We want our own in-line SMT pick and place machine, for contract board shops that run many small batches. They want one machine that places the chips and also the odd big IC or connector. Plan on 300 a year. It should place 7,000 chips an hour and land them within 0.05 mm, in halls that warm up by ten degrees over a shift. Parts run from 0.4 x 0.2 mm chips to ICs 65 mm square and connectors 130 x 50 mm, up to 18 mm tall and 50 g.

It stands between other machines, which are pushed up to its conveyor. Boards come in from the left, 900 mm above the floor, with the front edge always on the same line. They measure 80 x 50 to 330 x 250 mm and 0.5 to 3.5 mm thick, with 5 mm free along both long edges. The neighbours talk through the usual 14-pin SMEMA socket on each side. It also has to take the tape feeders that customers already own: 40 lanes at 17 mm pitch at the front and 40 at the rear. A feeder locates on two 4 mm nose pins, 30 mm apart, hooks in at its tail, and offers its part 18 mm short of its nose face.

There's 1.6 m along the line, 2.1 m of depth and 2 m of height, all with the guards open, and the floor takes 1.8 t. Supply is 400 V three-phase at 3 kVA, and air at 0.5 MPa. Operators have to see the placing and change feeders from both sides, but must not reach anything that moves. The guard circuit has to meet ISO 13849-1 category 3.

# The design

## What 7,000 an hour and 0.05 mm ask for

I plan on 10 m/s². A 250 mm trip between feeder and board then takes 2√(0.25/10) = 0.32 s, a 50 mm hop 0.14 s, and I allow 0.2 s for each pick or place. One nozzle needs 1.04 s a chip, or 3,500 an hour. Six that pick together need 0.64 + 0.2 + 6 × 0.2 + 5 × 0.14 = 2.7 s, or about 7,900.

A ball screw that runs 10 K warmer than the frame grows by 870 × 11.5e-6 × 10 = 0.1 mm, twice the tolerance. So magnetic scales on frame and beam close the loops, not the motor encoders. As the hall warms, the scales grow too. The one glued to the aluminium beam can grow by 330 × 21.5e-6 × 10 = 0.07 mm over a board's length; a camera on the head reads the board's marks to correct that.

## Layout

| Choice | Taken | Rejected, and why |
|---|---|---|
| What moves | Head in X and Y over a still board | Moving board: the pick lines lie 660 apart, so the head must travel in Y anyway, and placed parts would shake on wet paste |
| Head | Six nozzles at 17 pitch, one large one beside them | Single nozzle: half the rate |
| Y drive | A screw and motor at each rail | One side only: carriages 116 apart on rails 1,104 apart turn 5 µm of give into 48 µm at the far end |
| X drive | Toothed belt, a motor at each end | Ball screw: see below |

Y stroke is 700, which covers both pick lines with 20 to spare at each end. X stroke is 800; the row of six needs 748 to bring every nozzle to every lane. At the leftmost lane 1.5 is left before the buffer, so the limit sensor's setting has to be worked out.

A 20 x 40 screw turns at 3,000 rpm for 2 m/s. With a 17 mm root and 885 between bearings, Y's whirls at about 4,100 rpm. X's would be 100 longer and whirl at 3,300, which leaves too little margin.

The frame is one iron casting with legs, ribbed deck and Y supports. The drives' 680 N push back on 1,540 kg, which gives 0.44 m/s². The conveyor passes through a window in each support. Its top is at 928, and the tallest part on the thickest board reaches 921.5.

## Force on each axis

| Axis | Needs | Has |
|---|---|---|
| Y | 56 kg × 10 = 560 N, plus about 140 N to spin up screws and motors | 2 × 2π × 0.9 × 2.4 / 0.04 = 680 N rated, three times that at peak |
| X | 14 kg × 10 = 140 N, plus friction | 2 × 113 = 226 N over 24-tooth pulleys |
| Z | 0.17 kg × (50 + 9.8) = 10 N to lift the spindle with a 50 g part; 2.5 N to place it, plus about 5 N for its return spring | 2π × 0.9 × 0.095 / 0.01 = 54 N |
| Theta | 50 g connector, 8.1e-5 kg m² | 0.032 N m would turn it 90° in 0.13 s; suction grips it with about 4 N × 0.3 × 4 mm = 0.005 N m, so it must take over 0.3 s |
| Rail width | Under 20 N of friction | About 250 N from two linked lead screws |
| Support table | Board pinched on two edges | 40 mm cylinder: 628 N, about 270 N an edge after the table's weight |

At rest, a Y carriage carries 56 × 9.81 / 4 = 137 N on average and is rated 26.5 kN. At full speed the gantry holds ½ × 56 × 2² = 112 J, and its screws and motors about 28 J more, which two urethane buffers share; whether half their 40 mm is enough has to be worked out.

## Seven spindles in a narrow head

Nozzles at feeder pitch pick from six lanes at once. The Z motors are 28 mm square and do not fit at 17, so their screws stand 22 before and behind the row in turn; that gives 34 mm a motor. The large nozzle stands 90 beside the row: a 130 x 50 connector sweeps 70 mm, and the solid end of the laser sensor is 81 away.

Each spindle is a hollow ball spline, which turns, slides and carries the vacuum. A sprung tip sets 1.2 to 2.5 N. The wide tip holds π/4 × 8² × 0.08 = 4 N; 50 g lifted at 50 m/s² needs 3 N. A laser centres the six on the way, and a fixed camera looks at larger parts. Raised, a nozzle carries an 18 mm part 7 mm above others on the board.

## Holding the board

The front rail is fixed and the rear one moves. Three belt sections leave 34 between pulley axes, less than half of an 80 mm board, so it does not tip. The table lifts the middle belts' ledges and pinches the board under 3 mm lips. Its top is then at 905 whatever its thickness.

## Pieces and processes at 300 a year

| Pieces | Material | Process | What it asks |
|---|---|---|---|
| Frame, bank cheeks, feet | Cast iron | Sand cast, milled | Draft, cores, raised pads with stock |
| Beam | Aluminium A356 | Sand cast, milled | Bays open to the rear, back as datum |
| Carriers, housings, head blocks, conveyor rails, reject box | Aluminium 6061-T6 | Milled | Few set-ups, corners to suit cutters |
| Feeder tables; locating plates | S235; C45 | Laser-cut, drilled, tapped | Flat plates |
| Covers | Steel DC01, mostly 2 mm | Laser-cut, bent, powder coated | Bend radius equal to thickness |
| Nozzle bodies; tips | Stainless 420; 303 | Turned, milled | Hardened, ground bodies; non-magnetic tips |
| Lips | Stainless 304 | Laser-cut | Flat strip |
| Windows | Acrylic | Laser-cut | Steel behind all four edges |

The reject box is 144 x 74 inside, as 106 x 60 would take neither a 65 mm IC nor a 130 mm connector. It is milled from the solid, because small chips would slip out at the bottom corners of a bent one.

Motors, screws, profile rails, scales, laser, cameras, amplifiers and valves are bought.

## Cables and air

Fourteen head motors with two leads each would fill 98 mm of cable chain; the chain is 47 wide inside. So their amplifier rides on the head, fed by 48 V and a serial link. Seven lines then take 45 mm. One air hose feeds seven ejectors on the head.

## Assembly and service

The electrics are built on the floor tray, which bolts up under the legs. Then come feet, feeder cheeks, conveyor, changer, Y rails and screws, carriers, beam, belt and X motors. The spindles are built on the bench and located by dowels. Covers and hoods close the machine. The card rack and transformer are lifted out over the tray's low sills once the front or rear panel is off. The air unit and the mains cord's gland sit on the tray's rear wall, beside the transformer's way out, and the rear panel is notched so that it comes off past them.

## Check against the brief

- **Rate:** estimated 7,900 an hour; to be tested.
- **0.05 mm, warm hall, 0.4 x 0.2 chips:** to be tested. The head grows too, by 207 × 23.6e-6 × 10 = 0.05 mm between its camera and the large nozzle, the whole tolerance; a way to measure that offset anew as it warms must be added.
- **Large parts:** size and height met by the sums above; holding 50 g while a long connector turns is to be tested. A 130 mm connector is longer than the camera's 112 mm light box and needs two pictures.
- **Boards:** met; 80 to 330 long on belts of 434 between axes, 30 to 250 wide, 0.4 to 4 thick, belts at 900, front edge fixed. Lips and ledges take 3 and 4.4 of the 5 mm free.
- **SMEMA:** met, a socket on each side.
- **Feeders:** 2 × 40 lanes met for the row of six; 4.1 mm holes 30 apart take the nose pins, and the pick lines lie 18 short of the nose face. The hooks' notches are 215 to 225 behind it, to be checked on customers' feeders. The large nozzle misses the six leftmost lanes of each bank, so its feeders go further right.
- **Space, hoods open:** met; 1.40 m long, 1.83 m deep, 1.77 m high. The air unit and the mains cord are at the rear: on the right, valve and cord would stand 10 and 23 mm past the conveyor's end, where a neighbour would crush the cord and no hand could turn the valve.
- **Mass:** met without feeders, 1,540 kg; up to 1,800 that leaves 3.2 kg for each of 80 loaded feeders, which have to be weighed.
- **Supply:** the transformer is rated 3 kVA and the air unit set to 0.5 MPa; mean draw to be tested.
- **View and feeder changes:** met; a 700 x 300 window and an open feeder bank on both sides.
- **Keeping hands out:** missed; the board gates in the sides stay open by 310 x 195 mm, and only a neighbouring machine closes them. Where none stands an arm fits in, so each gate needs a two-channel guard switch that lets the drives run only with a neighbour or a tunnel guard in place; the tunnel's length has to be worked out, and so has whether an arm still gets in beside a neighbour, as the conveyor stands 50 mm out of the covers. Under each feeder table about 60 mm is open above the deck, and at the front a hand reaches the lifting table through it; a fixed cover must close it.
- **Category 3:** two-channel hood switches, light beams and a category 3 relay; to be assessed. The beams watch only the gap above the feeders, so empty lanes need dummies. One forgotten lets fingers in, and two side by side a hand, so every lane must be sensed in two channels and an empty one must keep the drives off; each feeder change then stops the machine.

Other weak spots: there are no holding brakes. When power fails, a 2.5 N spring lifts each spindle, 1.7 N with a 50 g part, and must also turn its screw and motor; to be tested. Support pins are set by hand.

## Open gates, empty lanes and gaps under the feeder tables

The model that follows has neither the gates' switches and tunnel guards nor the lanes' sensors yet. What these can sense on other makers' machines, and on the feeders that customers already own, has to be worked out. The covers under the feeder tables are missing too. All of these hold up its release, since a hand can get in.

design.py (build123d, millimetres) builds the pieces and their assembly, and ends with product, the parts list, where each made piece names the folder of its shop programs. Part 1 of 6:

FILE: design.py
"""In-line SMT chip mounter: cast frame, twin-drive XY gantry, six-nozzle laser head and one precision head."""

import math
from functools import cache

from build123d import *


UP, DOWN, LEFT, RIGHT, FORE, AFT = (0, 0, 1), (0, 0, -1), (-1, 0, 0), (1, 0, 0), (0, -1, 0), (0, 1, 0)
ADD, CUT = Mode.ADD, Mode.SUBTRACT
SIDES = (-1, 1)
HOME = (Pos(),)
THREAD_PITCH = {2.5: 0.45, 3: 0.5, 4: 0.7, 5: 0.8, 6: 1, 8: 1.25, 30: 3.5}
CLEARANCE_D = {2.5: 2.9, 3: 3.4, 4: 4.5, 5: 5.5, 6: 6.6, 8: 9}
COUNTERBORE_D = {2.5: 5.5, 3: 6.5, 4: 8, 5: 10, 6: 11, 8: 15}
HEAD_D = {2.5: 4.5, 3: 5.5, 4: 7, 5: 8.5, 6: 10, 8: 13}
CAP, BUTTON, SUNK, GRUB = "ISO4762", "ISO7380", "ISO10642", "ISO4026"
LEAD_IN = 0.4  # chamfer at the mouth of a seat
PRESS, JOURNAL = 0.02, 0.006  # interference of a press fit and a k5 journal
BONDED_SEAT = 0.03  # play of an F7 seat in which a bearing is set with retaining compound
DOWEL_POSITION = 0.04  # the position zone of the head's dowel holes
DOWEL_OVER, DOWEL_PLAY, DOWEL_GRIP = 0.01, 0.03, -0.01  # an m6 pin, its F7 slip hole and its N7 press hole, over their nominal size


def row(count, pitch, middle=0):
    return [middle + (k - (count - 1) / 2) * pitch for k in range(count)]


# All heights are above the floor. Covers:
SHEET, SEAM_GAP = 2, 0.2
HALF, BULGE = 650, 700  # half widths over the cabinet and over the bulges
FACE_Y, LOW_FRONT, LOW_REAR = 696, -680, 655
SKIRT, WAIST, UPPER, SIDE_SEAM, EAVE, ROOF = 100, 645, 655, 1251, 1405, 1430
CHIN, CHAMFER = 680, 25  # the pillars are chamfered below CHIN and above EAVE
MOUTH_LEFT, MOUTH_RIGHT = -465, 325  # opening for the hoods and feeders
MOUTH_X, MOUTH_HALF = (MOUTH_LEFT + MOUTH_RIGHT) / 2, (MOUTH_RIGHT - MOUTH_LEFT) / 2
RETURN = 110  # depth of a pillar's inner wall
LOW_SEAMS = (-545, 590)
POST_YS, POST_W, POST_T = (-354, 270), 40, 8
POST_X = HALF - SHEET - POST_T
BAR_T, BAR_W = 4, 124  # roof bars and other tapped sheet
BOARD_GATE, COVER_GATE_END = (-330, 170, 735, 930), 110  # y and z limits of the side openings
BLANKING_PLATE, CORNER_PLATE, CHAIN_HATCH = (-20, 140, 675, 952), (-495, -469, 682, 797), (-480, -355, 1262, 1428)
GUSSET, CREASE_Z, WALL_NOTCH = [(-686, 1030), (-376, 1030), (-376, 1132), (-520, 1132)], 1047, (-674, 735, 838)
BRACKET_Y, BRACKET_T, BRACKET_TOP = 594, 5, 733  # ties the foot of a pillar's inner wall to the deck
HINGE_Y, HINGE_Z, HINGE_X, HOOD_OPEN = 354, 1436, 260, 80
HOOD_HALF, HOOD_FACE = MOUTH_HALF - 3, HINGE_Y - FACE_Y
WINDOW_HALF, WINDOW_LOW, WINDOW_TOP, PANE_T, BAND_T = 350, 1038, 1338, 5, 1.5
HOOD_KNEE, HOOD_SPLIT, HANDLE_Z, HANDLE_X, CHEEK_T = 1015, 1372, 1027, 372, 6
STRUT_FOOT, STRUT_HEAD, STRUT_X = (-304, 1085), (-145, 1380), 375  # gas spring pivots (y, z), clear of the X chain at the end of the Y stroke
WALL_PLATE, WALL_PLATE_T, GUARD_T, GUARD_Z = (-322, -250, 890, 1265), 6, 14, 1230  # tapped plate behind a pillar's inner wall, and the guard switches

# Console
BUTTON_BOX, BUTTON_FACE = (326, 620, 1054, 1200), -750
SWITCH_BOX, SWITCH_FACE = (340, 505, 660, 1046), -718
BUTTON_PITCH, BUTTON_X, BUTTON_ROWS = 34, 470, (1158, 1103)
STOP_AT, REAR_STOP_AT, MAIN_SWITCH_AT = (568, 1140), (490, 1140), (465, 737)
PORT_AT, PLUG_AT, RESET_AT, EARTH_AT, LAMP_AT = (398, 712), (372, 868), (425, 823), (458, 692), (398, 769)
DISPLAY_AT, DISPLAY_SIZE, VESA = (484, -704, 1335), (316, 52, 242), 100
MONITOR_AT, MONITOR_SIZE = (448, -520, 1460), (224, 245, 192)
KEYBOARD_X, KEYBOARD_TILT, KEYBOARD_LEAD, MOUSE_AT = 473, 15, (32, -42), (585, -790, 908)
MOUSE_SHELF_T = 3
MOUSE_Z, GROMMET_D, CONSOLE_LEADS_AT, MONITOR_LEAD_Y, PENDANT_LEAD_AT = MOUSE_AT[2], 16, (620, 842), 84, (-560, 1085)
GAUGE_AT = (565, 420)
TOWER_AT = (560, 560)  # capped socket for a signal tower

# Frame
FRAME_X, FRAME_FRONT, FRAME_REAR = 638, -660, 615
TRAY_Z, TRAY_T, TRAY_RIM, TRAY_SILL = 130, 5, 235, 190  # the card rack and the transformer come out over the sills, under the ribs
RIB_Z, DECK_UNDER, PARTING, DECK = 470, 604, 634, 640
LEG_SOLE, WALL_POCKET_TOP, WALL_POCKETS = 176, 924, [(-487, -353), (193, 356), (378, 544)]
WINDOW_HEAD = 928  # the thickest board passes through the Y supports with the tallest parts on it
SHOULDER, RIDGE, STOCK = 950, 985, 4
LIFTING_POINTS, LIFTING_D, LIFTING_END = [(-329, 540), (451, 540)], 45, 545  # sockets for 40 mm lifting bars, at (y, z) on each side
FEET = [(s * 583, y) for s in SIDES for y in (-610, 565)]
FOOT_D, FOOT_BOSS, FOOT_PCD, STUD_M, STUD_TOP = 140, 44, 108, 30, 180
FIXTURE_HOLES, SIDE_FIXTURE_HOLES = [(s * 503, y) for s in SIDES for y in row(7, 136)], [(y, z) for y in (-430, -402, 220, 328, 420, 490) for z in row(3, 100, 780)]  # for clamping on the mill
CABLE_HOLES = {"riser": (-490, 470), "console": (430, -575), "front bank": (-140, -520), "rear bank": (0, 425), "conveyor": (0, 100), "switches": (70, -60), "left drive": (-503, -545), "right drive": (503, -545),
               "rear column": (450, 520), "mains": (460, -490)}
CABLE_HOLE_D = 50

# Gantry; y = 0 of beam and head is the seat of the X rails
BEAM_Y, HEAD_X = -150, -187
Y_FRONT, Y_STROKE, X_STROKE = -293, 700, 800  # from buffer to buffer; both pick lines lie 20 inside the Y stroke
Y_BUFFER_L, X_BUFFER_L, X_BUFFER_Y, X_BUFFER_Z = 40, 30, -37, 1066  # rails and scales run on until a buffer is crushed to half
RAIL_PITCH, Y_RAIL_W, Y_BLOCK_W, X_RAIL_W, X_BLOCK_W = 60, 23, 48, 15, 34
Y_RAIL_X, Y_RAIL_MID, Y_RAIL_L, Y_BLOCKS = 552, 77, 940, (-38, 78)
Y_SCREW_X, Y_SCREW_Z, Y_LEAD, Y_NUT_Y, Y_NUT_FLANGE, Y_NUT_L = 600, 990, 40, -62, 10, 62
Y_FIXED_Y, Y_FLOAT_Y = Y_FRONT + Y_NUT_Y - Y_NUT_FLANGE - Y_BUFFER_L - 8, Y_FRONT + Y_STROKE + Y_NUT_Y + Y_NUT_L + Y_BUFFER_L
Y_MOTOR_Y, Y_TOE_T = Y_FIXED_Y - 92, 18
Y_KEY_HOLE_X, Y_KEY_HOLE_YS = 14.5, (Y_MOTOR_Y + 21, Y_MOTOR_Y + 55)  # in line with the coupling's clamp screws, which lie beside its axis
Y_SCALE_X, Y_READER_Y, Y_SCALE_L, X_SCALE_L = 627.5, -20, 780, 870
HANDLE_FLOAT = 1  # one post locates a hood's handle; the other's hole is slotted so far either way
SCALE_FLOAT = 1.5  # one end clamp locates a scale; the other is slotted so far either way
CARRIER_X, CARRIER_LOW, CARRIER_Z, CARRIER_TOP = 526, 1022, 1025, 1045
BEAM_HALF, BEAM_DEPTH, BEAM_WEB, BEAM_LOW, BEAM_TOP, BEAM_FOOT, BEAM_LEDGE = 524, 125, 68, 1002, 1178, 1062, 3
X_RAIL_ZS, X_RAIL_L, X_BLOCK_X = (1032, 1150), 1040, 72
X_BELT_Z, X_BELT_W, X_BELT_T, X_TOOTH_W, X_TOOTH_H = 1091, 32, 1.7, 3, 2.1  # HTD 5M: its back and its teeth
X_PULLEY_X, X_PULLEY_Y, X_PULLEY_D, X_TEETH, X_TOOTH_PITCH = 570, 20, 37.06, 24, 5  # 5M pulley
X_MOTOR_Z, X_EAR_T, X_TENSION, WASHER_T = 1115, 14, 3, 1.6  # each motor mount slides so far either way to tension the belt
X_BEARING_Z, X_BEARING_TOP, X_JACK_X = 1061, 1070, 34  # the pulley's outer bearing, and the pin that the tensioning screw bears on
CLAMP_X, CLAMP_TEETH, CLAMP_PITCH, CLAMP_SQUEEZE = 42, 12, 45, 0.2
Y_PRELOAD = 0.2  # the fixed bearings stand proud of their housing, so that the cap clamps them
SERVO_SIDE, SERVO_PILOT, SERVO_BOLT = 80, 70, 31.8  # 750 W flange: bolt circle 90
CHAIN_W, CHAIN_H, CHAIN_WALL, CHAIN_LINK = 50, 25, 1.5, 30
X_CHAIN_Y, X_CHAIN_LOOP, Y_CHAIN_X, Y_CHAIN_Y, Y_CHAIN_LOOP, TROUGH_Z, MAST_Z, MAST_Y = 60, 300, -605, 170, 315, 1275, 1400, 111

# Head
PLATE_HALF, PLATE_BACK, PLATE_FACE, PLATE_TOP = 125, -28, -40, 1330
PLATE_FOOT, PLATE_WAIST = 109, CARRIER_X - X_BUFFER_L - X_STROKE / 2  # half widths beside the carriers and at the buffers
NOZZLE_PITCH, NOZZLE_Y, NOZZLE_TIP = 17, -120, 948
LASER_LOW, NOZZLE_FLANGE, NOZZLE_FLATS = NOZZLE_TIP - 20, 15, 12  # parts to 20 high pass under the laser
NOZZLE_XS = [-88 + k * NOZZLE_PITCH for k in range(6)] + [87]
TIP_GIVE, TIP_L, TIP_D, TIP_FLAT, TIP_PIN_Z, TIP_SPRING_TOP = 2, 15, 2.95, 1, 11.5, 21.5  # a nozzle's sprung tip; heights above its mouth
PIN_FLAT_X, PIN_FLAT_W = -2.7, 3  # a flat on the nozzle's body, on which the drill for the tip's pin starts
NOZZLE_KEY_Z, NOZZLE_SLOT, NOZZLE_SLOT_Z = 23.2, 1.06, 22.5  # a pin in the holder keys the nozzle's slotted shank
KEY_PIN_HOLE = 1.05  # that pin is solid and set with retaining compound, which seals the vacuum passage
Z_STROKES, Z_LEAD, Z_OFFSET = [50] * 6 + [60], 10, 22
SPINDLE_LOW, SPINDLE_TOP, SPINDLE_FACE = 992, 1040, -140
SLEEVE_BEARINGS, THETA_TOP, COLLAR_Z, SLIDER_Z, SLIDER_TOP = (994, 1024), 1095, 1179, 1186, 1202
Z_BLOCK_LOW, Z_BLOCK_TOP, Z_BLOCK_FACE, SPINDLE_LEFT = 1224, 1262, -160, NOZZLE_XS[0] - 10
Z_BEARING_Z, KEEPER_T = Z_BLOCK_LOW - 0.1, 3  # the thrust bearings stand proud of their block, so that the keeper clamps them
SHIELD_T = 4
SHIELD_FACE = Z_BLOCK_FACE - SHIELD_T
FIDUCIAL_AT, HEIGHT_GAUGE_X = (SPINDLE_LEFT - 22, NOZZLE_Y, 1012), 22  # both look down in line with the nozzles, and so reach both pick lines
EJECTOR_Z, HEAD_BOARD_AT, HEAD_BOARD_SIZE = 1050, (-2, SHIELD_FACE - 8, 1245), (200, 100)
HEAD_PLUGS = {**{f"valve {k + 1}": (x, -4) for k, x in enumerate(row(7, 14, -24))}, "link": (72, 30), "light": (54, -32), "gauge": (74, -32)}  # on the head board

# Board handling
BOARD_Z, FRONT_RAIL_Y, BOARD_W, NARROWEST = 900, -300, 250, 30
RAIL_GAP, CLAMP_LIFT = BOARD_W + 1, 5  # boards 0.4 to 4 thick pass under the lips
RAIL_HALF, RAIL_T, RAIL_LOW, RAIL_TOP = 700, 12, 835, BOARD_Z + CLAMP_LIFT
LIP_T = 3  # the lips take the table's whole thrust, from the shortest board too
BELT_SPAN, SECTION_PITCH, PULLEY_D, PULLEY_Z = 434, 468, 26, 886
BELT_ENDS = [(-SECTION_PITCH + BELT_SPAN / 2, -SECTION_PITCH - BELT_SPAN / 2), (BELT_SPAN / 2, -BELT_SPAN / 2), (SECTION_PITCH - BELT_SPAN / 2, SECTION_PITCH + BELT_SPAN / 2)]  # drive, idler
STAND_X, STAND_T, STAND_TOP, GUIDE_Z, WIDTH_Z, WIDTH_LEAD, SADDLE_T = 420, 20, 865, 805, 765, 3, 35
SADDLE_Y = FRONT_RAIL_Y + RAIL_GAP + RAIL_T
GUIDE_SOCKET, HOME_SWITCH_Z, WIDTH_SPACER, WIDTH_PLATE_T = 15, 828, 30, 3
BUSH_FLANGE, THRUST_T, THRUST_PLAY, WIDTH_FLOAT = 2, 2, 0.05, 2  # a width screw is located at its rear stand, between its shoulder and its pulley, and floats in the front one
SENSOR_POST_X, SENSOR_POST_L, SENSOR_ARM_T, SENSOR_REACH = 675, 55, 3, 71
STAND_YS = (FRONT_RAIL_Y - RAIL_T, SADDLE_Y + SADDLE_T)  # inner faces
TABLE_Y, TABLE_LOW, TABLE_TOP, TABLE_LIFT, TABLE_POST_X = -175, 788, 800, 30, 120  # lifted, it stays under the rear rail
EDGE_HALF, EDGE_LOW, EDGE_FACE, EDGE_PLAY, EDGE_PIN_X, EDGE_PIN_Z = 150, TABLE_TOP + TABLE_LIFT - CLAMP_LIFT, 7.9, CLAMP_LIFT + 0.5, 110, 850  # edge clamps
PIN_STROKE, PIN_SHOULDER, PIN_THREAD = 10, 45, 10
STOPPER_X, STOPPER_STROKE, STOPPER_SHOULDER, STOPPER_TIP_L = 188, 30, 55, 16  # lowered, the stopper stays 25 under the board
FEEDER_PITCH, FEEDERS, BANK_YS, BANK_CHEEK_X = 17, 40, (-375, 249), 365
NOTCH_W, NOTCH_DEPTH = 4.6, 4  # in the lock bar, for the feeders' hooks
BANK_LOW, BANK_TOP, BANK_FRONT, KNOCK_Y, LOCATOR_LOW, LOCATOR_TOP = 765, 785, -215, -62, 803, 865
CAMERA_AT, CHANGER_AT, CHANGER_Z, POCKET_TOP = (130, 119), (-220, 104), 897, 917  # a holder meets a parked nozzle 47 down its stroke
SHUTTER_END = 62
POCKETS = [(-110 + 24 * k, y) for k in range(6) for y in (-12, 12)]

# Electrics on the floor tray: width, depth, height, terminals, places
UNITS = {
    "transformer": (260, 200, 240, 6, [(-330, 420)]),
    "xy amplifier": (60, 185, 170, 2, [(-20 + 100 * k, 400) for k in range(4)]),
    "braking resistor": (165, 60, 30, 2, [(-20, 580), (200, 580)]),
    "card rack": (430, 280, 260, 16, [(-200, -380)]),
    "battery backup": (170, 380, 220, 3, [(-440, 30)]),
    "supply": (110, 220, 100, 5, [(-200, 20), (-50, 20)]),
    "stepper driver": (140, 110, 60, 9, [(120, 20)]),
    "line filter": (80, 160, 70, 3, [(430, 400)]),
    "breaker": (75, 130, 80, 3, [(480, 190)]),
    "contactor": (45, 80, 90, 3, [(240, 180), (330, 180)]),
    "protector": (54, 80, 75, 3, [(62, 180), (150, 180)]),
    "dc protector": (54, 80, 75, 3, [(-50, 230)]),
    "fuse block": (100, 50, 60, 12, [(100, -110)]),
    "safety relay": (45, 120, 100, 3, [(270, -80)]),
    "earth bar": (160, 30, 40, 16, [(450, -60)]),
    "valve island": (150, 60, 70, 12, [(440, -380)]),
}
SAFETY_BOARD_AT, SAFETY_BOARD_SIZE, BOARD_T = (250, -230, TRAY_Z + 10), (160, 100), 1.6
SAFETY_LOOP = ("front stop", "rear stop", "pendant stop", "pendant socket", "front hood", "rear hood", "front beam", "rear beam")
SAFETY_PLUGS = dict(zip((*SAFETY_LOOP, "start", "supply", "relay inputs", "relay reset", "relay outputs", "contactor 1", "contactor 2", "status"), [(x, -30) for x in row(9, 16)] + [(x, 30) for x in row(7, 20)]))
TRAY_EARTH, FRAME_EARTH, LOCK_WASHER_T, LUG_T, LUG_D, TAB_H = Pos(560, 150, TRAY_Z), Pos(372, -500, DECK), 0.6, 1, 5.5, 10
FANS, LINK_BOX_AT = [(-200, 400), (40, 305), (230, 305)], (-505, 307)  # y, z
AIR_UNIT_AT, INLET_AT, REAR_NOTCH = (330, 290), (472, 300), (232, 496, 338)  # x, z at the rear, beside the transformer's way out; the notch lets the rear panel come off past both
NETWORK_AT, SPARE_INLET_AT = (-492, 415), (385, 262)


# ---------------------------------------------------------------- features

def block(x0, x1, y0, y1, z0, z1, mode=ADD):
    with Locations((min(x0, x1), min(y0, y1), min(z0, z1))):
        Box(abs(x1 - x0), abs(y1 - y0), abs(z1 - z0), align=Align.MIN, mode=mode)


def across(axis, at):
    """The sketch plane square to an axis: (y, z) for x, (x, z) for y, (x, y) for z."""
    return {"x": Plane.YZ.offset(at), "y": Plane.XZ.offset(-at), "z": Plane.XY.offset(at)}[axis]


def oblong(u0, u1, v0, v1, radius=0):
    return [(u0, v0, radius), (u1, v0, radius), (u1, v1, radius), (u0, v1, radius)]


def outline(plane, corners):
    """A sketch through corners (u, v) or (u, v, radius)."""
    with BuildSketch(plane) as sketch:
        Polygon(*[c[:2] for c in corners], align=None)
        for c in corners:
            if c[2:] and c[2]:
                fillet(sketch.vertices().sort_by_distance((*c[:2], 0))[0], c[2])
    return sketch.sketch


def prism(axis, start, end, corners, mode=ADD):
    way = {"x": RIGHT, "y": AFT, "z": UP}[axis]
    extrude(outline(across(axis, min(start, end)), corners), amount=abs(end - start), dir=way, mode=mode)


def tapered(axis, start, end, corners, draft=1.0, blend=0):
    """A cast body or pocket: full size at start, leaning in toward end, where its edges are blended."""
    way = Vector({"x": RIGHT, "y": AFT, "z": UP}[axis]) * math.copysign(1, end - start)
    base = Plane(across(axis, start).origin, x_dir=across(axis, start).x_dir, z_dir=way)
    hand = round(base.y_dir.dot(across(axis, start).y_dir))
    face = outline(Plane.XY, [(u, hand * v, *radius) for u, v, *radius in corners[::hand]]).face()
    with BuildPart(mode=Mode.PRIVATE) as body:
        extrude(face, amount=abs(end - start), taper=draft)
        if blend:
            fillet(body.faces().sort_by(Axis.Z)[-1].edges(), blend)
    return body.part.solid().moved(base.location)


def rounded(axis, start, end, limits, radius, draft=1.0, blend=0):
    """A cast block or pocket within (u0, u1, v0, v1), with one radius all along its corners; the blends at its end are mitred into them."""
    with BuildPart(mode=Mode.PRIVATE) as body:
        add(tapered(axis, start, end, oblong(*limits), draft))
        fillet(body.edges().group_by(Axis((0, 0, 0), across(axis, 0).z_dir), tol_digits=2)[1], radius)
        if blend:
            add(tapered(axis, start, end, oblong(*limits), draft, blend), mode=Mode.INTERSECT)
    return body.part.solid()


def drafted(axis, start, end, corners, draft=1.0, mode=ADD, blend=0):
    add(tapered(axis, start, end, corners, draft, blend), mode=mode)


def milled_away(rooms):
    """Takes away what the cutter sweeps: rooms of (x0, x1, y0, y1, z0, z1)."""
    add([Solid.make_box(x1 - x0, y1 - y0, z1 - z0, Plane((x0, y0, z0))) for x0, x1, y0, y1, z0, z1 in rooms], mode=CUT)


def revolved(profile, places):
    """A profile of (radius, z), revolved about the z axis of each place."""
    body = Solid.revolve(outline(Plane.XZ, profile).face(), 360, Axis.Z)
    return [body.moved(place) for place in places]


def turned(profile, places=HOME, mode=ADD):
    add(revolved(profile, places), mode=mode)


def aimed(starts, way):
    return [Plane(start, z_dir=way).location for start in starts]


def rod(d, starts, way, length, mode=ADD):
    with Locations(*aimed(starts, way)):
        Cylinder(d / 2, length, align=(Align.CENTER, Align.CENTER, Align.MIN), mode=mode)


def bore(d, starts, way, depth):
    rod(d, starts, way, depth, CUT)


def seat(d, starts, way, depth):
    """A bore with a lead-in."""
    turned([(0, 0), (d / 2 + LEAD_IN, 0), (d / 2, LEAD_IN), (d / 2, depth), (0, depth)], aimed(starts, way), CUT)


def stepped(*steps, hole=0):
    """A profile from (diameter, from z, to z) steps."""
    return [(hole / 2, steps[0][1]), *dict.fromkeys(p for d, z0, z1 in steps for p in ((d / 2, z0), (d / 2, z1))), (hole / 2, steps[-1][2])]


def grid(us, vs):
    return [(u, v) for u in us for v in vs]


def within(places, inner):
    return [place * each for place in places for each in inner]


class Bolts:
    """A set of like screws: their heads bear at seats, their shanks point along way, and the tapped piece begins grip further on."""

    def __init__(self, m, length, grip, way, seats, kind=CAP):
        self.m, self.length, self.grip, self.kind = m, length, grip, kind
        self.places = aimed(seats, -Vector(way))

    def at(self, places):
        twin = Bolts(self.m, self.length, self.grip, UP, [], self.kind)
        twin.places = within(places, self.places)
        return twin

    def ends(self):
        """Where the tapped piece begins: the seats of nuts."""
        return [place * Pos(0, 0, -self.grip) for place in self.places]

    def threads(self, depth):
        """The tapped holes that a bought unit has for them."""
        ends = [[(place * Pos(0, 0, -z)).position for z in (self.grip, self.grip + depth)] for place in self.places]
        return [thread(False, self.m, THREAD_PITCH[self.m], *pair) for pair in ends]


def thread(male, d, pitch, start, end):
    return {"male": male, "d": d, "pitch": pitch, "from": list(start), "to": list(end)}


def clearance(*sets, sink=0):
    """Clearance holes, counterbored sink deep, or countersunk."""
    holes = []
    for b in sets:
        r = CLEARANCE_D[b.m] / 2
        if b.kind == SUNK:
            mouth = [(r, r - 1.125 * b.m), (1.125 * b.m, 0), (0, 0)]
        elif sink:
            head = COUNTERBORE_D[b.m] / 2
            mouth = [(r, 0), (head, 0), (head, sink), (0, sink)]
        else:
            mouth = [(r, 0), (0, 0)]
        holes += revolved([(0, -b.grip), (r, -b.grip), *mouth], b.places)
    add(holes, mode=CUT)


def tapped(*sets, through=0):
    """Tapped holes: right through so much, or blind with the core drill's run-on."""
    holes = []
    for b in sets:
        pitch = THREAD_PITCH[b.m]
        end = b.length + 2 * pitch
        steps = [(b.m, -b.grip - through, -b.grip)] if through else [(b.m - pitch, -end - 2 * pitch, -end), (b.m, -end, -b.grip)]
        holes += revolved(stepped(*steps), b.places)
    add(holes, mode=CUT)


class Dowels:
    """A set of like dowel pins: each is pressed grip deep into one piece at a seat, and points along way into a slip fit in the other."""

    def __init__(self, d, length, grip, way, seats):
        self.d, self.length, self.grip, self.places = d, length, grip, aimed(seats, way)

    def at(self, places):
        twin = Dowels(self.d, self.length, self.grip, UP, [])
        twin.places = within(places, self.places)
        return twin

    def feet(self):
        return [place * Pos(0, 0, -self.grip) for place in self.places]


def reamed(*sets, slip=False, through=0):
    """The dowels' holes, with lead-ins: a press fit or a slip fit, right through so much or blind."""
    holes = []
    for pins in sets:
        r, sign = (pins.d + (DOWEL_PLAY if slip else DOWEL_GRIP)) / 2, 1 if slip else -1
        depth = sign * (through or (pins.length - pins.grip if slip else pins.grip) + 1)
        holes += revolved([(0, 0), (r + LEAD_IN, 0), (r, sign * LEAD_IN), (r, depth), (0, depth)], pins.places)
    add(holes, mode=CUT)


def folded(t, inward, *faces):
    """Sheet metal, bent to a radius of t. Each face is given by its outside corners and hangs on an edge of an earlier one; inward is the first face's metal side."""
    faces = [[Vector(p) for p in face] for face in faces]
    normals, backs, folds = [Vector(inward).normalized()], [[0.0] * len(face) for face in faces], []

    def edge(face, k):
        turning = sum((p.cross(q) for p, q in zip(face, face[1:] + face[:1])), Vector()).normalized()
        along = (face[(k + 1) % len(face)] - face[k]).normalized()
        return face[k], along, turning.cross(along)

    def in_line(a, b):
        return a[1].cross(b[1]).length < 1e-6 and (b[0] - a[0]).cross(a[1]).length < 1e-4

    for c, child in enumerate(faces[1:], 1):
        p, i, j = next((p, i, j) for p in reversed(range(c)) for i in range(len(faces[p])) for j in range(len(child)) if in_line(edge(faces[p], i), edge(child, j)))
        out, on = -edge(faces[p], i)[2], edge(child, j)[2]
        angle, hinge = out.get_angle(on), out.cross(on).normalized()
        convex = on.dot(normals[p]) > 0
        normals.append(normals[p].rotate(Axis((0, 0, 0), hinge), angle))
        backs[p][i] = backs[c][j] = (2 * t if convex else t) * math.tan(math.radians(angle / 2))
        folds.append((p, i, c, j, angle, hinge, 2 * t if convex else -t))
    flats = []
    for face, back in zip(faces, backs):
        edges = [edge(face, k) for k in range(len(face))]
        flats.append([face[k] + edges[k - 1][1] * (back[k] / edges[k - 1][1].dot(edges[k][2])) + edges[k][1] * (back[k - 1] / edges[k][1].dot(edges[k - 1][2])) for k in range(len(face))])
    for flat, normal in zip(flats, normals):
        extrude(Face(Wire.make_polygon(flat)), amount=t, dir=normal)
    for p, i, c, j, angle, hinge, radius in folds:
        spans = [sorted((flat[n % len(flat)] - flats[p][i]).dot(hinge) for n in (k, k + 1)) for flat, k in ((flats[p], i), (flats[c], j))]
        a, b = (flats[p][i] + hinge * s for s in (max(s[0] for s in spans), min(s[1] for s in spans)))
        section = Face(Wire.make_polygon([a, b, b + normals[p] * t, a + normals[p] * t]))
        add(Solid.revolve(section, angle, Axis(a + normals[p] * radius, hinge)))


def lifted(axis, at, corners):
    """Corners (u, v) of a face square to an axis, as points in space."""
    return [across(axis, at).from_local_coords(c[:2]) for c in corners]


def strip(axis, start, end, path):
    """The faces of a sheet that follows a path of (u, v) and is wide along an axis."""
    return [[*lifted(axis, start, [a, b]), *lifted(axis, end, [b, a])] for a, b in zip(path, path[1:])]


def pan(t, axis, floor, rim, u0, u1, v0, v1):
    """A floor square to an axis, with four walls up to rim."""
    inset = t + SEAM_GAP
    walls = [((u0, v0), (u1, v0)), ((u0, v1), (u1, v1)), ((u0, v0 + inset), (u0, v1 - inset)), ((u1, v0 + inset), (u1, v1 - inset))]
    inward = across(axis, rim).origin - across(axis, floor).origin
    folded(t, inward, lifted(axis, floor, oblong(u0, u1, v0, v1)), *[strip(axis, floor, rim, wall)[0] for wall in walls])


def piece(entry):
    def mark(build):
        build = cache(build)
        build.title = build.__name__.removeprefix("make_").replace("_", " ").capitalize()
        build.entry = entry if "bought" in entry else {"folder": build.__name__.removeprefix("make_"), **entry}
        return build
    return mark


def made(material, finish, **more):
    return piece({"material": material, "finish": finish, **more})


def bought(name, finish=None, grams=None, **more):
    return piece({key: value for key, value in {"bought": name, "finish": finish, "grams": grams, **more}.items() if value})


COVER, ALLOY, BLACK_ALLOY = ("steel DC01", "#d8d8db paint"), ("aluminium 6061-T6", "anodised aluminium"), ("aluminium 6061-T6", "black anodised aluminium")
ZINC_SHEET, DARK_IRON = ("steel DC01", "zinc steel"), ("cast iron", "#232427 paint")

# ---------------------------------------------------------------- places

TURNED = Rot(0, 0, 180)
BEAM = Pos(0, BEAM_Y)
HEAD = Pos(HEAD_X, BEAM_Y)
FOOT_PLACES = [Pos(x, y) for x, y in FEET]
Y_RAILS = [Pos(s * Y_RAIL_X, Y_RAIL_MID, RIDGE) * Rot(0, 0, 90) for s in SIDES]
Y_CARRIAGES = [Pos(s * Y_RAIL_X, y, RIDGE) * Rot(0, 0, 90) for s in SIDES for y in Y_BLOCKS]
Y_DRIVES = [Pos(s * Y_SCREW_X, 0, Y_SCREW_Z) for s in SIDES]
Y_NUTS = [Pos(s * Y_SCREW_X, Y_NUT_Y, Y_SCREW_Z) for s in SIDES]
Y_SCALES = [Pos(s * Y_SCALE_X, Y_FRONT + Y_STROKE / 2 + Y_READER_Y, SHOULDER) * Rot(0, 0, 90) for s in SIDES]
Y_READERS = [Pos(s * Y_SCALE_X, Y_READER_Y, CARRIER_LOW) for s in SIDES]
ALONG_Y, TO_FRONT = Rot(-90, 0, 0), Rot(90, 0, 0)  # a piece's z points aft, or forward
X_RAILS = [Pos(0, 0, z) * TO_FRONT for z in X_RAIL_ZS]
X_CARRIAGES = [Pos(s * X_BLOCK_X, 0, z) * TO_FRONT for z in X_RAIL_ZS for s in SIDES]
X_DRIVES = [Pos(s * X_PULLEY_X, X_PULLEY_Y) for s in SIDES]
X_MOUNTS = [drive * Rot(0, 0, 90 - 90 * s) for drive, s in zip(X_DRIVES, SIDES)]
X_STOPS = [Pos(s * CARRIER_X, X_BUFFER_Y, CARRIER_TOP) * Rot(0, 0, 90 - 90 * s) for s in SIDES]
X_BUFFER = Plane((0, 0, X_BUFFER_Z - CARRIER_TOP), z_dir=LEFT).location
X_SCALE = Pos(0, 12, BEAM_TOP)
X_CHAIN, Y_CHAIN = Pos(0, X_CHAIN_Y, BEAM_TOP), Pos(Y_CHAIN_X, Y_CHAIN_Y, TROUGH_Z) * Rot(0, 0, 90)
X_CHAIN_END, Y_CHAIN_END = Pos(0, X_CHAIN_Y, PLATE_TOP) * Rot(180, 0, 0), Pos(Y_CHAIN_X, MAST_Y - CHAIN_LINK / 2, MAST_Z) * Rot(0, 0, 90) * Rot(180, 0, 0)
SPINDLES = [Pos(x, NOZZLE_Y) * Rot(0, 0, 180 * (k % 2)) for k, x in enumerate(NOZZLE_XS)]  # Z screws stand before and behind the row in turn
Z_AXES = within(SPINDLES, [Pos(0, -Z_OFFSET)])
EJECTORS = [Pos(x, SHIELD_FACE, EJECTOR_Z) for x in NOZZLE_XS]
TIP_PIN, HOLDER_PIN = aimed([(-2, -TIP_FLAT - 0.52, TIP_PIN_Z)], RIGHT)[0], aimed([(1.4, 0, NOZZLE_TIP + NOZZLE_KEY_Z)], RIGHT)[0]
HEAD_BOARD = Pos(HEAD_BOARD_AT) * TO_FRONT
CONVEYOR_RAILS = [Pos(0, FRONT_RAIL_Y), Pos(0, FRONT_RAIL_Y + RAIL_GAP) * TURNED]
EDGE_PINS = [Pos(s * EDGE_PIN_X, 0, EDGE_PIN_Z) * ALONG_Y for s in SIDES]
BELT_DRIVES, BELT_IDLERS = ([Pos(ends[k], 0, PULLEY_Z) * ALONG_Y for ends in BELT_ENDS] for k in (0, 1))
STANDS = [Pos(s * STAND_X, y) * turn for y, turn in zip(STAND_YS, (Pos(), TURNED)) for s in SIDES]
SADDLES = [Pos(s * STAND_X, SADDLE_Y) for s in SIDES]
TABLE = Pos(0, TABLE_Y)
TABLE_POSTS = [TABLE * Pos(s * TABLE_POST_X, 0) for s in SIDES]
STOPPER = Plane((STOPPER_X, 0, RAIL_TOP - STOPPER_STROKE - STOPPER_TIP_L - STOPPER_SHOULDER), x_dir=UP, z_dir=AFT).location
BOARD_SENSOR = Pos(165, 0, RAIL_LOW + 18)
SENSOR_POSTS = [Pos(s * SENSOR_POST_X, -RAIL_T / 2, RAIL_TOP) for s in SIDES]  # where the board comes in and goes out
ARM_SENSOR = Pos(0, SENSOR_REACH, SENSOR_POST_L - 18) * Rot(0, 180, 0)
HOME_SWITCH = Pos(0, 0, HOME_SWITCH_Z) * TO_FRONT
BANKS = [Pos(MOUTH_X, BANK_YS[0]), Pos(MOUTH_X, BANK_YS[1]) * TURNED]
BANK_CHEEKS = [Pos(s * BANK_CHEEK_X, 0) for s in SIDES]
INDEXERS = [Pos(x, 0) for x in row(4, 10 * FEEDER_PITCH)]
NOSE_GUIDES = [Pos(x, 0) for x in (-186, -37, 37, 186)]
BANK_PLUGS = [Pos(x, -595, DECK) for x in (-273, -7)]
CAMERA, CHANGER = Pos(*CAMERA_AT, DECK), Pos(*CHANGER_AT)
SHUTTER_CYLINDER = Pos(SHUTTER_END + PIN_SHOULDER, 0, CHANGER_Z) * TURNED
UNIT_PLACES = {name: [Pos(x, y, TRAY_Z) for x, y in spots] for name, (*_, spots) in UNITS.items()}
POSTS = [Pos(s * POST_X, y) * Rot(0, 0, 90 - 90 * s) for s in SIDES for y in POST_YS]
ROOF_BARS = [Pos(0, y) for y in POST_YS]
HOODS = [Pos(MOUTH_X, -HINGE_Y), Pos(MOUTH_X, HINGE_Y) * TURNED]
HINGES = [Pos(s * HINGE_X, 0, ROOF) for s in SIDES]
HOOD_BUFFER = Plane((-MOUTH_HALF, -305, 1045), z_dir=RIGHT).location
HOOD_SWITCH, HOOD_MAGNET = Pos(MOUTH_HALF, -297, GUARD_Z), Pos(HOOD_HALF - CHEEK_T, HOOD_FACE + SHEET + 12.5, GUARD_Z)
BEAM_SENSORS = [Pos(s * MOUTH_HALF, -262, 914) * Rot(0, 0, 90 - 90 * s) for s in SIDES]  # they watch the gap over the feeders; feeders or dummies fill the bank below it
PILLAR_BRACKETS = within(HOODS, [Pos(s * (MOUTH_HALF + SHEET), HINGE_Y - BRACKET_Y) * Rot(0, 0, 90 + 90 * s) for s in SIDES])
KEYBOARD_SHELF = Pos(KEYBOARD_X, BUTTON_FACE - 4, BUTTON_BOX[2])
KEYBOARD_SLOPE = Rot(KEYBOARD_TILT, 0, 0)


def on_front(y, spot):
    return Pos(spot[0], y, spot[1]) * TO_FRONT


def on_side(side, spot):
    """A place on a side cover at (y, z): its z points out and its y up."""
    return Plane((side * HALF, *spot), x_dir=(0, side, 0), z_dir=(side, 0, 0)).location


def button_at(line, step):
    return on_front(BUTTON_FACE, (BUTTON_X + step * BUTTON_PITCH, BUTTON_ROWS[line]))


BUTTONS = {"black": [button_at(0, -3), button_at(0, -2)], "green": [button_at(0, -1), button_at(0, 0), button_at(1, 1)], "amber": [button_at(0, 1), button_at(1, -1)], "red": [button_at(1, 0)]}
FRONT_STOP, REAR_STOP = on_front(BUTTON_FACE, STOP_AT), Pos(REAR_STOP_AT[0], FACE_Y, REAR_STOP_AT[1]) * ALONG_Y
FAN_PLACES = [on_side(1, spot) for spot in FANS]
LINK_BOXES = [on_side(s, LINK_BOX_AT) * Rot(0, 0, 90 + 90 * s) for s in SIDES]  # both sockets face the front
NETWORK_PANEL = on_side(1, NETWORK_AT)
SIDE_PLUGS = [on_side(-1, spot) for spot in ((-463, 165), (533, 194))]
AIR_UNIT, INLET = (Pos(x, LOW_REAR - SHEET, z) * ALONG_Y * TURNED for x, z in (AIR_UNIT_AT, INLET_AT))  # on the tray's rear wall: their z points out and their y up
PENDANT, SIDE_PLATE = on_side(1, (PENDANT_LEAD_AT[0], 1230)), on_side(-1, (-228, 432))
BONDING_POINT = on_front(SWITCH_FACE, EARTH_AT)
PANEL_TABS = [Plane(at, z_dir=way).location for at, way in (((300, LOW_FRONT + SHEET, 330), AFT), ((180, LOW_REAR - SHEET, 330), FORE), ((SHEET - HALF, -100, 330), RIGHT), ((HALF - SHEET, 135, 330), LEFT))]
PILLAR_TABS = [Plane((x, end * (FACE_Y - SHEET), 700), z_dir=(0, -end, 0)).location for x, end in ((-560, -1), (560, -1), (500, 1), (-500, 1))]
GROMMETS = [on_front(-FACE_Y, CONSOLE_LEADS_AT), on_side(1, PENDANT_LEAD_AT), Pos(MONITOR_AT[0], MONITOR_AT[1] + MONITOR_LEAD_Y, ROOF)]

# ---------------------------------------------------------------- screws; all set screws and pivots, and all screws on the gantry, go in with thread locker

OVER_FRAME = HALF - SHEET
TRAY_BOLTS = Bolts(8, 20, TRAY_T, UP, [(x - math.copysign(35, x), y, TRAY_Z - TRAY_T) for x, y in FEET])
FOOT_SPIKES = Bolts(8, 35, 18, DOWN, [(p.position.X, p.position.Y, 38) for p in PolarLocations(FOOT_PCD / 2, 3, 30)], GRUB)
Y_RAIL_BOLTS = Bolts(6, 25, 13, DOWN, [(x, 0, 13) for x in row(16, RAIL_PITCH)])
Y_BLOCK_BOLTS = Bolts(6, 20, 13, DOWN, [(x, y, 53) for x, y in grid(row(2, 35), row(2, 35))])
Y_HOUSING_BOLTS = Bolts(6, 80, 68, DOWN, [(x, y, 28) for x, y in grid(row(2, 52), (Y_MOTOR_Y + 32, Y_MOTOR_Y + 58))])
SERVO_HOLES = grid((-SERVO_BOLT, SERVO_BOLT), (-SERVO_BOLT, SERVO_BOLT))
Y_MOTOR_BOLTS = Bolts(6, 20, 8, AFT, [(x, Y_MOTOR_Y - 8, z) for x, z in SERVO_HOLES])
Y_CAP_BOLTS = Bolts(5, 16, 8 + Y_PRELOAD, FORE, [(x, Y_FIXED_Y + 8, z) for x, z in grid(row(2, 40), row(2, 40))])
Y_FLOAT_BOLTS = Bolts(8, 35, Y_TOE_T, DOWN, [(x, Y_FLOAT_Y + y, SHOULDER + Y_TOE_T - Y_SCREW_Z) for x, y in grid(row(2, 22), (34, 60))])
Y_NUT_BOLTS = Bolts(5, 20, Y_NUT_FLANGE, AFT, [(x, -Y_NUT_FLANGE, z) for x, z in grid(row(2, 23.5), row(2, 40.7))])
Y_BRACKET_BOLTS = Bolts(6, 25, 13, DOWN, [(x, y, CARRIER_LOW + 13 - Y_SCREW_Z) for x, y in grid(row(2, 30), (22, 50))])
Y_SCALE_BOLTS, X_SCALE_BOLTS = (Bolts(3, 8, 2, DOWN, [(x, 0, 2) for x in row(2, length + 10)]) for length in (Y_SCALE_L, X_SCALE_L))
Y_READER_BOLTS = Bolts(4, 25, 17, DOWN, [(0, y, 17) for y in row(2, 18)])
BEAM_BOLTS = Bolts(8, 35, BEAM_FOOT - CARRIER_TOP, DOWN, [(s * x, 104, BEAM_FOOT) for s in SIDES for x in (552, 588, 616)])
X_RAIL_BOLTS = Bolts(4, 20, 9.7, DOWN, [(x, 0, 9.7) for x in row(18, RAIL_PITCH)])
X_BLOCK_BOLTS = Bolts(4, 12, 7.5, DOWN, [(x, y, 35.5) for x, y in grid(row(2, 26), row(2, 26))])
X_MOTOR_BOLTS = Bolts(6, 20, 8, DOWN, [(x, y, X_MOTOR_Z + 8) for x, y in SERVO_HOLES])
X_MOUNT_SLOTS = [(53, y) for y in row(2, 38)]
X_MOUNT_BOLTS = Bolts(6, 30, X_EAR_T + WASHER_T, DOWN, [(x, y, CARRIER_TOP + X_EAR_T + WASHER_T) for x, y in X_MOUNT_SLOTS])
X_JACK_SCREW = Bolts(6, 25, 0, LEFT, [(X_JACK_X + 4 + 25, 0, CARRIER_TOP + X_EAR_T / 2)], GRUB)
X_STOP_BOLTS = Bolts(8, 50, 35, DOWN, [(x, 0, 35) for x in (26, 44)])
X_PULLEY_GRUB = Bolts(4, 6, 0, RIGHT, [(-15.5, 0, X_BELT_Z)], GRUB)
X_BELT_FACE = X_PULLEY_Y - X_PULLEY_D / 2 - X_BELT_T
CLAMP_BOLTS = Bolts(4, 45, X_BELT_FACE - PLATE_FACE - 2, AFT, [(x, PLATE_FACE + 2, z) for x, z in grid(row(2, CLAMP_PITCH, CLAMP_X), row(2, CLAMP_PITCH, X_BELT_Z))])
CHAIN_BOLTS = Bolts(4, 6, CHAIN_WALL, DOWN, [(CHAIN_LINK / 2, y, CHAIN_WALL) for y in row(2, 34)], BUTTON)
MAST_BOLTS = Bolts(5, 12, 4, DOWN, [(x, MAST_Y, BEAM_TOP + 4) for x in (-495, -475)])
SPINDLE_BLOCK_BOLTS = Bolts(5, 25, 14, AFT, [(x, PLATE_FACE - 14, z) for x, z in grid(row(2, 2 * PLATE_FOOT - 12), (SPINDLE_LOW + 9, SPINDLE_TOP - 9))])
Z_BLOCK_BOLTS = Bolts(5, 25, 14, AFT, [(x, PLATE_FACE - 14, z) for x, z in grid(row(2, 2 * PLATE_HALF - 14), (Z_BLOCK_LOW + 9, Z_BLOCK_TOP - 9))])
KEEPER_ROWS = {NOZZLE_Y - 26: (*NOZZLE_XS[1:6:2], NOZZLE_XS[6] - 14), NOZZLE_Y + 28: (*NOZZLE_XS[0:6:2], NOZZLE_XS[5] + 14)}
KEEPER_BOLTS = [Bolts(3, 8, Z_BLOCK_LOW - Z_BEARING_Z + KEEPER_T, UP, [(x, y, Z_BEARING_Z - KEEPER_T) for x in xs], BUTTON) for y, xs in KEEPER_ROWS.items()]
THETA_GRUBS = Bolts(3, 10, -2.5, AFT, [(x, NOZZLE_Y - 17.5, SPINDLE_TOP - 6) for x in NOZZLE_XS], GRUB)
Z_MOTOR_BOLTS = Bolts(3, 10, 4, DOWN, [(s * 11.5, s * 11.5, Z_BLOCK_TOP + 4) for s in SIDES])
LASER_BOLTS = Bolts(4, 16, 8, UP, [(x, y, SPINDLE_LOW - 8) for x, y in grid(row(2, 4 * NOZZLE_PITCH, (NOZZLE_XS[0] + NOZZLE_XS[5]) / 2), row(2, 28, NOZZLE_Y))])
FIDUCIAL_BOLTS = Bolts(3, 12, 6, RIGHT, [(SPINDLE_LEFT - 6, NOZZLE_Y + 30, FIDUCIAL_AT[2] + z) for z in (6, 22)])
GAUGE_BOLTS = Bolts(3, 10, 4, UP, [(HEIGHT_GAUGE_X + 14, y, SPINDLE_LOW - 4) for y in row(2, 24, NOZZLE_Y)])
SHIELD_TOP_BOLTS = Bolts(4, 10, SHIELD_T, AFT, [(x, SHIELD_FACE, Z_BLOCK_LOW + 12) for x in (-99, 47)], BUTTON)
SHIELD_LOW_BOLTS = Bolts(4, 30, SPINDLE_FACE - SHIELD_FACE, AFT, [(x, SHIELD_FACE, SPINDLE_LOW + 22) for x in (-62.5, 47)], BUTTON)
EJECTOR_BOLT = Bolts(3, 12, 8, AFT, [(0, -8, 40)])
MANIFOLD_BOLTS = Bolts(4, 30, 26, AFT, [(x, SHIELD_FACE - 26, EJECTOR_Z - 8) for x in (-79.5, 77)])
AMPLIFIER_BOLTS = Bolts(4, 16, 12 - 4.5, AFT, [(x, PLATE_FACE + 4.5, 1317) for x in row(2, 200)])
X_READER_BOLTS = Bolts(4, 16, 12 - 4.5, AFT, [(x, PLATE_FACE + 4.5, BEAM_TOP + 12) for x in row(2, 18)])
CHAIN_ARM_BOLTS = Bolts(4, 12, BAR_T, DOWN, [(x, PLATE_FACE + 6, PLATE_TOP + BAR_T) for x in (0, 30)])
STAND_BOLTS = Bolts(8, 30, 16, DOWN, [(x, -STAND_T / 2, DECK + 16) for x in row(2, 84)])
RAIL_BOLTS = Bolts(5, 16, 6, FORE, [(s * STAND_X + x, -6, RAIL_LOW + 14) for s in SIDES for x in row(2, 36)])
LIP_BOLTS = Bolts(3, 10, LIP_T, DOWN, [(x, -RAIL_T / 2, RAIL_TOP + LIP_T) for x in row(4, 110)], BUTTON)
BELT_MOTOR_BOLTS = Bolts(2.5, 12, 8.5, DOWN, [(s * 11.5, s * 11.5, -3.5) for s in SIDES])
PULLEY_GRUB = Bolts(3, 4, -1, AFT, [(0, -6, 8)], GRUB)
WIDTH_SCREW_GRUB, WIDTH_MOTOR_GRUB = Bolts(3, 4, -1, FORE, [(0, 7.5, 5)], GRUB), Bolts(3, 5, 0, FORE, [(0, 7, 17)], GRUB)  # the first lies sunk below the belt's teeth
GUIDE_GRUB = Bolts(5, 16, -2, LEFT, [(24, -GUIDE_SOCKET / 2, GUIDE_Z)], GRUB)
WIDTH_NUT_BOLTS = Bolts(4, 12, 5, AFT, [(x, -5, WIDTH_Z) for x in row(2, 32)])
WIDTH_PLATE_Y = -STAND_T - WIDTH_SPACER
WIDTH_PLATE_BOLTS = Bolts(3, 40, WIDTH_SPACER + WIDTH_PLATE_T, AFT, [(x, WIDTH_PLATE_Y - WIDTH_PLATE_T, z) for x, z in grid(row(2, 36), row(2, 56, WIDTH_Z))])
WIDTH_MOTOR_BOLTS = Bolts(3, 6, WIDTH_PLATE_T, FORE, [(x, WIDTH_PLATE_Y, z) for x, z in grid(row(2, 31), row(2, 31, WIDTH_Z))])
LIFT_BOLTS = Bolts(5, 20, 10, DOWN, [(x, y, DECK + 10) for x, y in grid(row(2, 66), row(2, 36))])
BUSHING_BOLTS = Bolts(5, 16, 6, DOWN, [(x, 0, DECK + 6) for x in row(2, 44)])
TABLE_BOLTS = Bolts(6, 20, TABLE_TOP - TABLE_LOW, DOWN, [(x, 0, TABLE_TOP) for x in row(3, TABLE_POST_X)], SUNK)
PIN_CYLINDER_BOLTS, STOPPER_BOLTS = (Bolts(3, 25, 19, DOWN, [(x, y, 19) for y in row(2, 17)]) for x in (15, 42))
SENSOR_BOLT = Bolts(3, 16, 10, FORE, [(0, 10, -6)])
CHEEK_BOLTS = Bolts(8, 30, 16, DOWN, [(x, y, DECK + 16) for x, y in ((-25, -128), (25, -128), (-25, -18), (25, -18))])
BANK_BOLTS = Bolts(8, 35, BANK_TOP - BANK_LOW, DOWN, [(0, y, BANK_TOP) for y in (-125, -60)], SUNK)
LOCATOR_BOLTS = Bolts(6, 20, 10, AFT, [(0, 0, z) for z in (LOCATOR_LOW + 14, LOCATOR_TOP - 14)])
INDEXER_BOLTS = Bolts(4, 30, BANK_TOP - BANK_LOW, DOWN, [(x, -47, BANK_TOP) for x in row(2, 136)], SUNK)
LOCK_BAR_BOLTS = Bolts(4, 16, 5, AFT, [(x, BANK_FRONT - 5, BANK_TOP - 11) for x in row(3, 323)])
APRON_BOLTS = Bolts(4, 8, SHEET, UP, [(x, BANK_FRONT + 25, BANK_LOW - SHEET) for x in row(2, 360)], BUTTON)
NOSE_GUIDE_BOLT = Bolts(4, 16, 8, AFT, [(0, -8, LOCATOR_LOW + 7)])
BANK_PLUG_BOLTS = Bolts(4, 12, 4, DOWN, [(x, 0, 4) for x in row(2, 66)])
CAMERA_BOLTS = Bolts(6, 25, 12, DOWN, [(x, y, 12) for x, y in grid(row(2, 150), row(2, 90))])
CHANGER_BOLTS = Bolts(6, 16, BAR_T, DOWN, [(x, y, DECK + BAR_T) for x, y in grid(row(2, 336), (-15, 75))])
POCKET_BOLTS = Bolts(4, 16, 12, DOWN, [(x, 0, CHANGER_Z + 12) for x in (-98, -2)])
REJECT_BOLTS = Bolts(4, 6, SHEET, DOWN, [(x, 68, CHANGER_Z + SHEET) for x in (-40, 20)], BUTTON)
CALIBRATOR_BOLT = Bolts(4, 20, 16, DOWN, [(128, 0, CHANGER_Z + 16)])
SHUTTER_PINS = [Pos(x, 0, POCKET_TOP) for x in (-132, 28)]
EARTH_BOLT = Bolts(5, 8, LOCK_WASHER_T + LUG_T, DOWN, [(0, 0, LOCK_WASHER_T + LUG_T)])
UNIT_BOLTS = {name: Bolts(5, 8, 2, DOWN, [(s * (w / 2 + 8), s * (d / 2 - 12), 2) for s in SIDES]) for name, (w, d, *_) in UNITS.items()}


def board_holes(size):
    return grid(row(3, size[0] / 2 - 6), row(2, size[1] - 12))


def board_bolts(size):
    return Bolts(3, 6, BOARD_T, DOWN, [(x, y, BOARD_T) for x, y in board_holes(size)])

def cover_bolts(side, spots):
    return Bolts(4, 8, SHEET, (-side, 0, 0), [(side * HALF, y, z) for y, z in spots], BUTTON)


def top_bolts(spots):
    return Bolts(4, 8, SHEET, DOWN, [(x, y, ROOF) for x, y in spots], BUTTON)


POST_BOLTS = Bolts(6, 20, POST_T, LEFT, [(POST_T, 0, z) for z in (720, 880)], SUNK)
POST_SCREW_ZS = (690, 905, 1100, 1236, 1266, 1350)
ROOF_BAR_BOLTS = Bolts(5, 10, BAR_T, RIGHT, [(POST_X - BAR_T, y, ROOF - 32) for y in row(2, 20)], BUTTON).at([Pos(), TURNED])
TROUGH_BOLTS = Bolts(5, 10, BAR_T, LEFT, [(BAR_T - POST_X, y, TROUGH_Z + 34) for y in POST_YS], BUTTON)
WRAP_FRAME, WRAP_TRAY = [(-580, 590), (603, 590)], [(-575, 215)]
PANEL_FRAME, PANEL_TRAY = [(y, 585) for y in (-440, 124, 540)], [(-520, 181), (-105, 181), (470, 181)]
FRAME_PANEL_BOLTS = [cover_bolts(s, WRAP_FRAME + PANEL_FRAME) for s in SIDES]
TRAY_PANEL_BOLTS = [cover_bolts(s, WRAP_TRAY + PANEL_TRAY) for s in SIDES]
REAR_PANEL_BOLTS = Bolts(4, 8, SHEET, FORE, [(x, LOW_REAR, TRAY_SILL - 20) for x in (-450, 525)], BUTTON)
PILLAR_BOLTS = [cover_bolts(s, grid((POST_YS[0] - 10, POST_YS[1] + 10), [POST_SCREW_ZS[k] for k in (0, 2, 3, 5)])) for s in SIDES]
SIDE_BOLTS = [cover_bolts(s, grid((POST_YS[0] + 10, POST_YS[1] - 10), POST_SCREW_ZS[:1] + POST_SCREW_ZS[2:])) for s in SIDES]
SEAM_BOLTS = [cover_bolts(s, [(-42, z) for z in row(2, 24, SIDE_SEAM)]) for s in SIDES]
BRACKET_FOOT_BOLTS = Bolts(6, 16, BRACKET_T, DOWN, [(22, y, DECK + BRACKET_T) for y in row(2, 16)])
BRACKET_WALL_BOLTS = Bolts(5, 10, SHEET, LEFT, [(SHEET, 0, z) for z in (690, 722)], BUTTON)
BAR_SCREW_XS = (-480, 345, 590)
PILLAR_TOP_BOLTS = top_bolts(grid(BAR_SCREW_XS, (POST_YS[0] - 8, POST_YS[1] + 60)))
ROOF_BOLTS = top_bolts(grid(BAR_SCREW_XS, (POST_YS[0] + 60, POST_YS[1] - 8)))
DOME_BOLTS = Bolts(4, 20, 12 + SHEET, DOWN, [(-575, y, ROOF + 12) for y in (-580, -60)], BUTTON)
HINGE_FIXED_BOLTS = Bolts(4, 10, 4, DOWN, [(x, 30, 2) for x in row(2, 40)], BUTTON)
HINGE_HOOD_BOLTS = Bolts(4, 8, 2 + SHEET, DOWN, [(x, -32, 2) for x in row(2, 40)], BUTTON)
HANDLE_BOLTS = Bolts(5, 12, SHEET, FORE, [(s * HANDLE_X, HOOD_FACE + SHEET, HANDLE_Z) for s in SIDES], BUTTON)
HOOD_SWITCH_BOLTS, HOOD_MAGNET_BOLTS, BEAM_SENSOR_BOLTS = (Bolts(4, 20, GUARD_T + wall, RIGHT, [(-GUARD_T, 0, z) for z in row(2, span)], BUTTON) for wall, span in ((SHEET, 40), (0, 40), (SHEET, 28)))
BUTTON_BOX_POSTS, SWITCH_BOX_POSTS = [(345, 1075), (600, 1182)], [(360, 780), (480, 1010)]
BOX_BOLTS = Bolts(4, 10, SHEET, FORE, [(x, SHEET - FACE_Y, z) for x, z in BUTTON_BOX_POSTS + SWITCH_BOX_POSTS], BUTTON)
DISPLAY_BOLTS = Bolts(4, 16, 10, FORE, [(x, 10, z) for x, z in grid(row(2, VESA), row(2, VESA))], BUTTON)  # VESA 100
STAND_FOOT_BOLTS = Bolts(4, 8, 2 * SHEET, UP, [(x, y, ROOF - SHEET - MONITOR_AT[2]) for x, y in grid(row(2, 196), row(2, 150))], BUTTON)
MONITOR_BOLTS = Bolts(4, 10, SHEET, UP, [(0, y, -SHEET) for y in row(2, 80)], BUTTON)
SHELF_BOLTS = Bolts(4, 8, 2 * SHEET, UP, [(x, 18, -SHEET) for x in (-120, 60, 120)], BUTTON)
MOUSE_SHELF_BOLTS = Bolts(4, 10, MOUSE_SHELF_T + SHEET, AFT, [(x, -FACE_Y - MOUSE_SHELF_T, MOUSE_Z - 16) for x in (545, 585)], BUTTON)
FAN_BOLTS = Bolts(4, 16, 6 + SHEET, DOWN, [(s * 52.5, s * 52.5, 6) for s in SIDES], BUTTON)


def flange_bolts(m, length, t, spots, cover=SHEET):
    """Screws through a flange t thick, and through the cover under it into weld nuts."""
    return Bolts(m, length, t + cover, DOWN, [(x, y, t) for x, y in spots], BUTTON)


LINK_BOX_BOLTS = flange_bolts(4, 8, 2, [(0, y) for y in row(2, 62)])
AIR_UNIT_BOLTS = flange_bolts(5, 8, 3, [(x, 30) for x in row(2, 170)], cover=0)  # into the tray
PENDANT_BOLTS = flange_bolts(4, 10, 3, [(x, 118) for x in row(2, 50)])
SIDE_PLATE_BOLTS = flange_bolts(4, 8, SHEET, [(x, 0) for x in row(2, 70)])
MAIN_SWITCH_BOLTS = Bolts(4, 12, 2 + SHEET, DOWN, [(0, y, 2) for y in row(2, 64)], BUTTON)
PORT_BOLTS = flange_bolts(4, 10, 3, [(s * 17, s * 17) for s in SIDES])
NETWORK_BOLTS = flange_bolts(4, 8, 2, [(s * 36, s * 50) for s in SIDES])
CORNER_BOLTS = flange_bolts(4, 8, SHEET, [(-482, z) for z in (705, 750)]).at([on_front(-FACE_Y, (0, 0))])
OPTION_BOLTS = flange_bolts(4, 8, 0, [(365, z) for z in (710, 758)]).at([on_front(SWITCH_FACE, (0, 0))])  # for a trolley's guide
HATCH_BOLT = flange_bolts(4, 8, SHEET, [(0, 0)]).at([on_side(-1, (-450, 1350))])
BLANKING_SCREWS = grid((BLANKING_PLATE[0] + 12, BLANKING_PLATE[1] - 12), (BLANKING_PLATE[2] + 11, BLANKING_PLATE[3] - 11))
BLANKING_BOLTS = [flange_bolts(4, 8, SHEET, [(0, 0)]).at([on_side(s, spot) for spot in BLANKING_SCREWS]) for s in SIDES]

# ---------------------------------------------------------------- dowels

Y_HOUSING_PINS = Dowels(8, 24, 12, UP, [(0, Y_MOTOR_Y + y, SHOULDER - Y_SCREW_Z) for y in (14, 80)])
Y_FLOAT_PINS = Dowels(8, 24, 12, UP, [(x, Y_FLOAT_Y + 47, SHOULDER - Y_SCREW_Z) for x in row(2, 24)])
Y_BRACKET_PIN = Dowels(8, 24, 10, UP, [(0, 36, CARRIER_LOW - Y_SCREW_Z)])
BEAM_PINS = Dowels(8, 24, 12, UP, [(s * x, 80, CARRIER_TOP) for s in SIDES for x in (540, 620)])
X_JACK_PIN = Dowels(8, 24, 12, UP, [(X_JACK_X, 0, CARRIER_TOP)])
DATUM_PINS = Dowels(5, 20, 12, AFT, [(s * X_BLOCK_X, PLATE_BACK, X_RAIL_ZS[1] + (X_BLOCK_W + 5) / 2) for s in SIDES])  # the head plate hangs on its upper carriages by them
SPINDLE_BLOCK_PINS, Z_BLOCK_PINS = (Dowels(5, 20, 12, FORE, [(s * x, PLATE_FACE, z) for s in SIDES]) for x, z in ((PLATE_FOOT - 6, (SPINDLE_LOW + SPINDLE_TOP) / 2), (PLATE_HALF - 7, (Z_BLOCK_LOW + Z_BLOCK_TOP) / 2)))
CHEEK_PINS = Dowels(8, 24, 12, UP, [(0, y, DECK) for y in (-135, 20)])
LOCATOR_PIN = Dowels(8, 24, 14, FORE, [(0, 10, (LOCATOR_LOW + LOCATOR_TOP) / 2)])


# ---------------------------------------------------------------- frame and feet

def flipped(side, x0, x1):
    return sorted((side * x0, side * x1))


def pad_limits(place, width, depth):
    x, y, _ = place.position
    return x - width / 2, x + width / 2, y - depth / 2, y + depth / 2
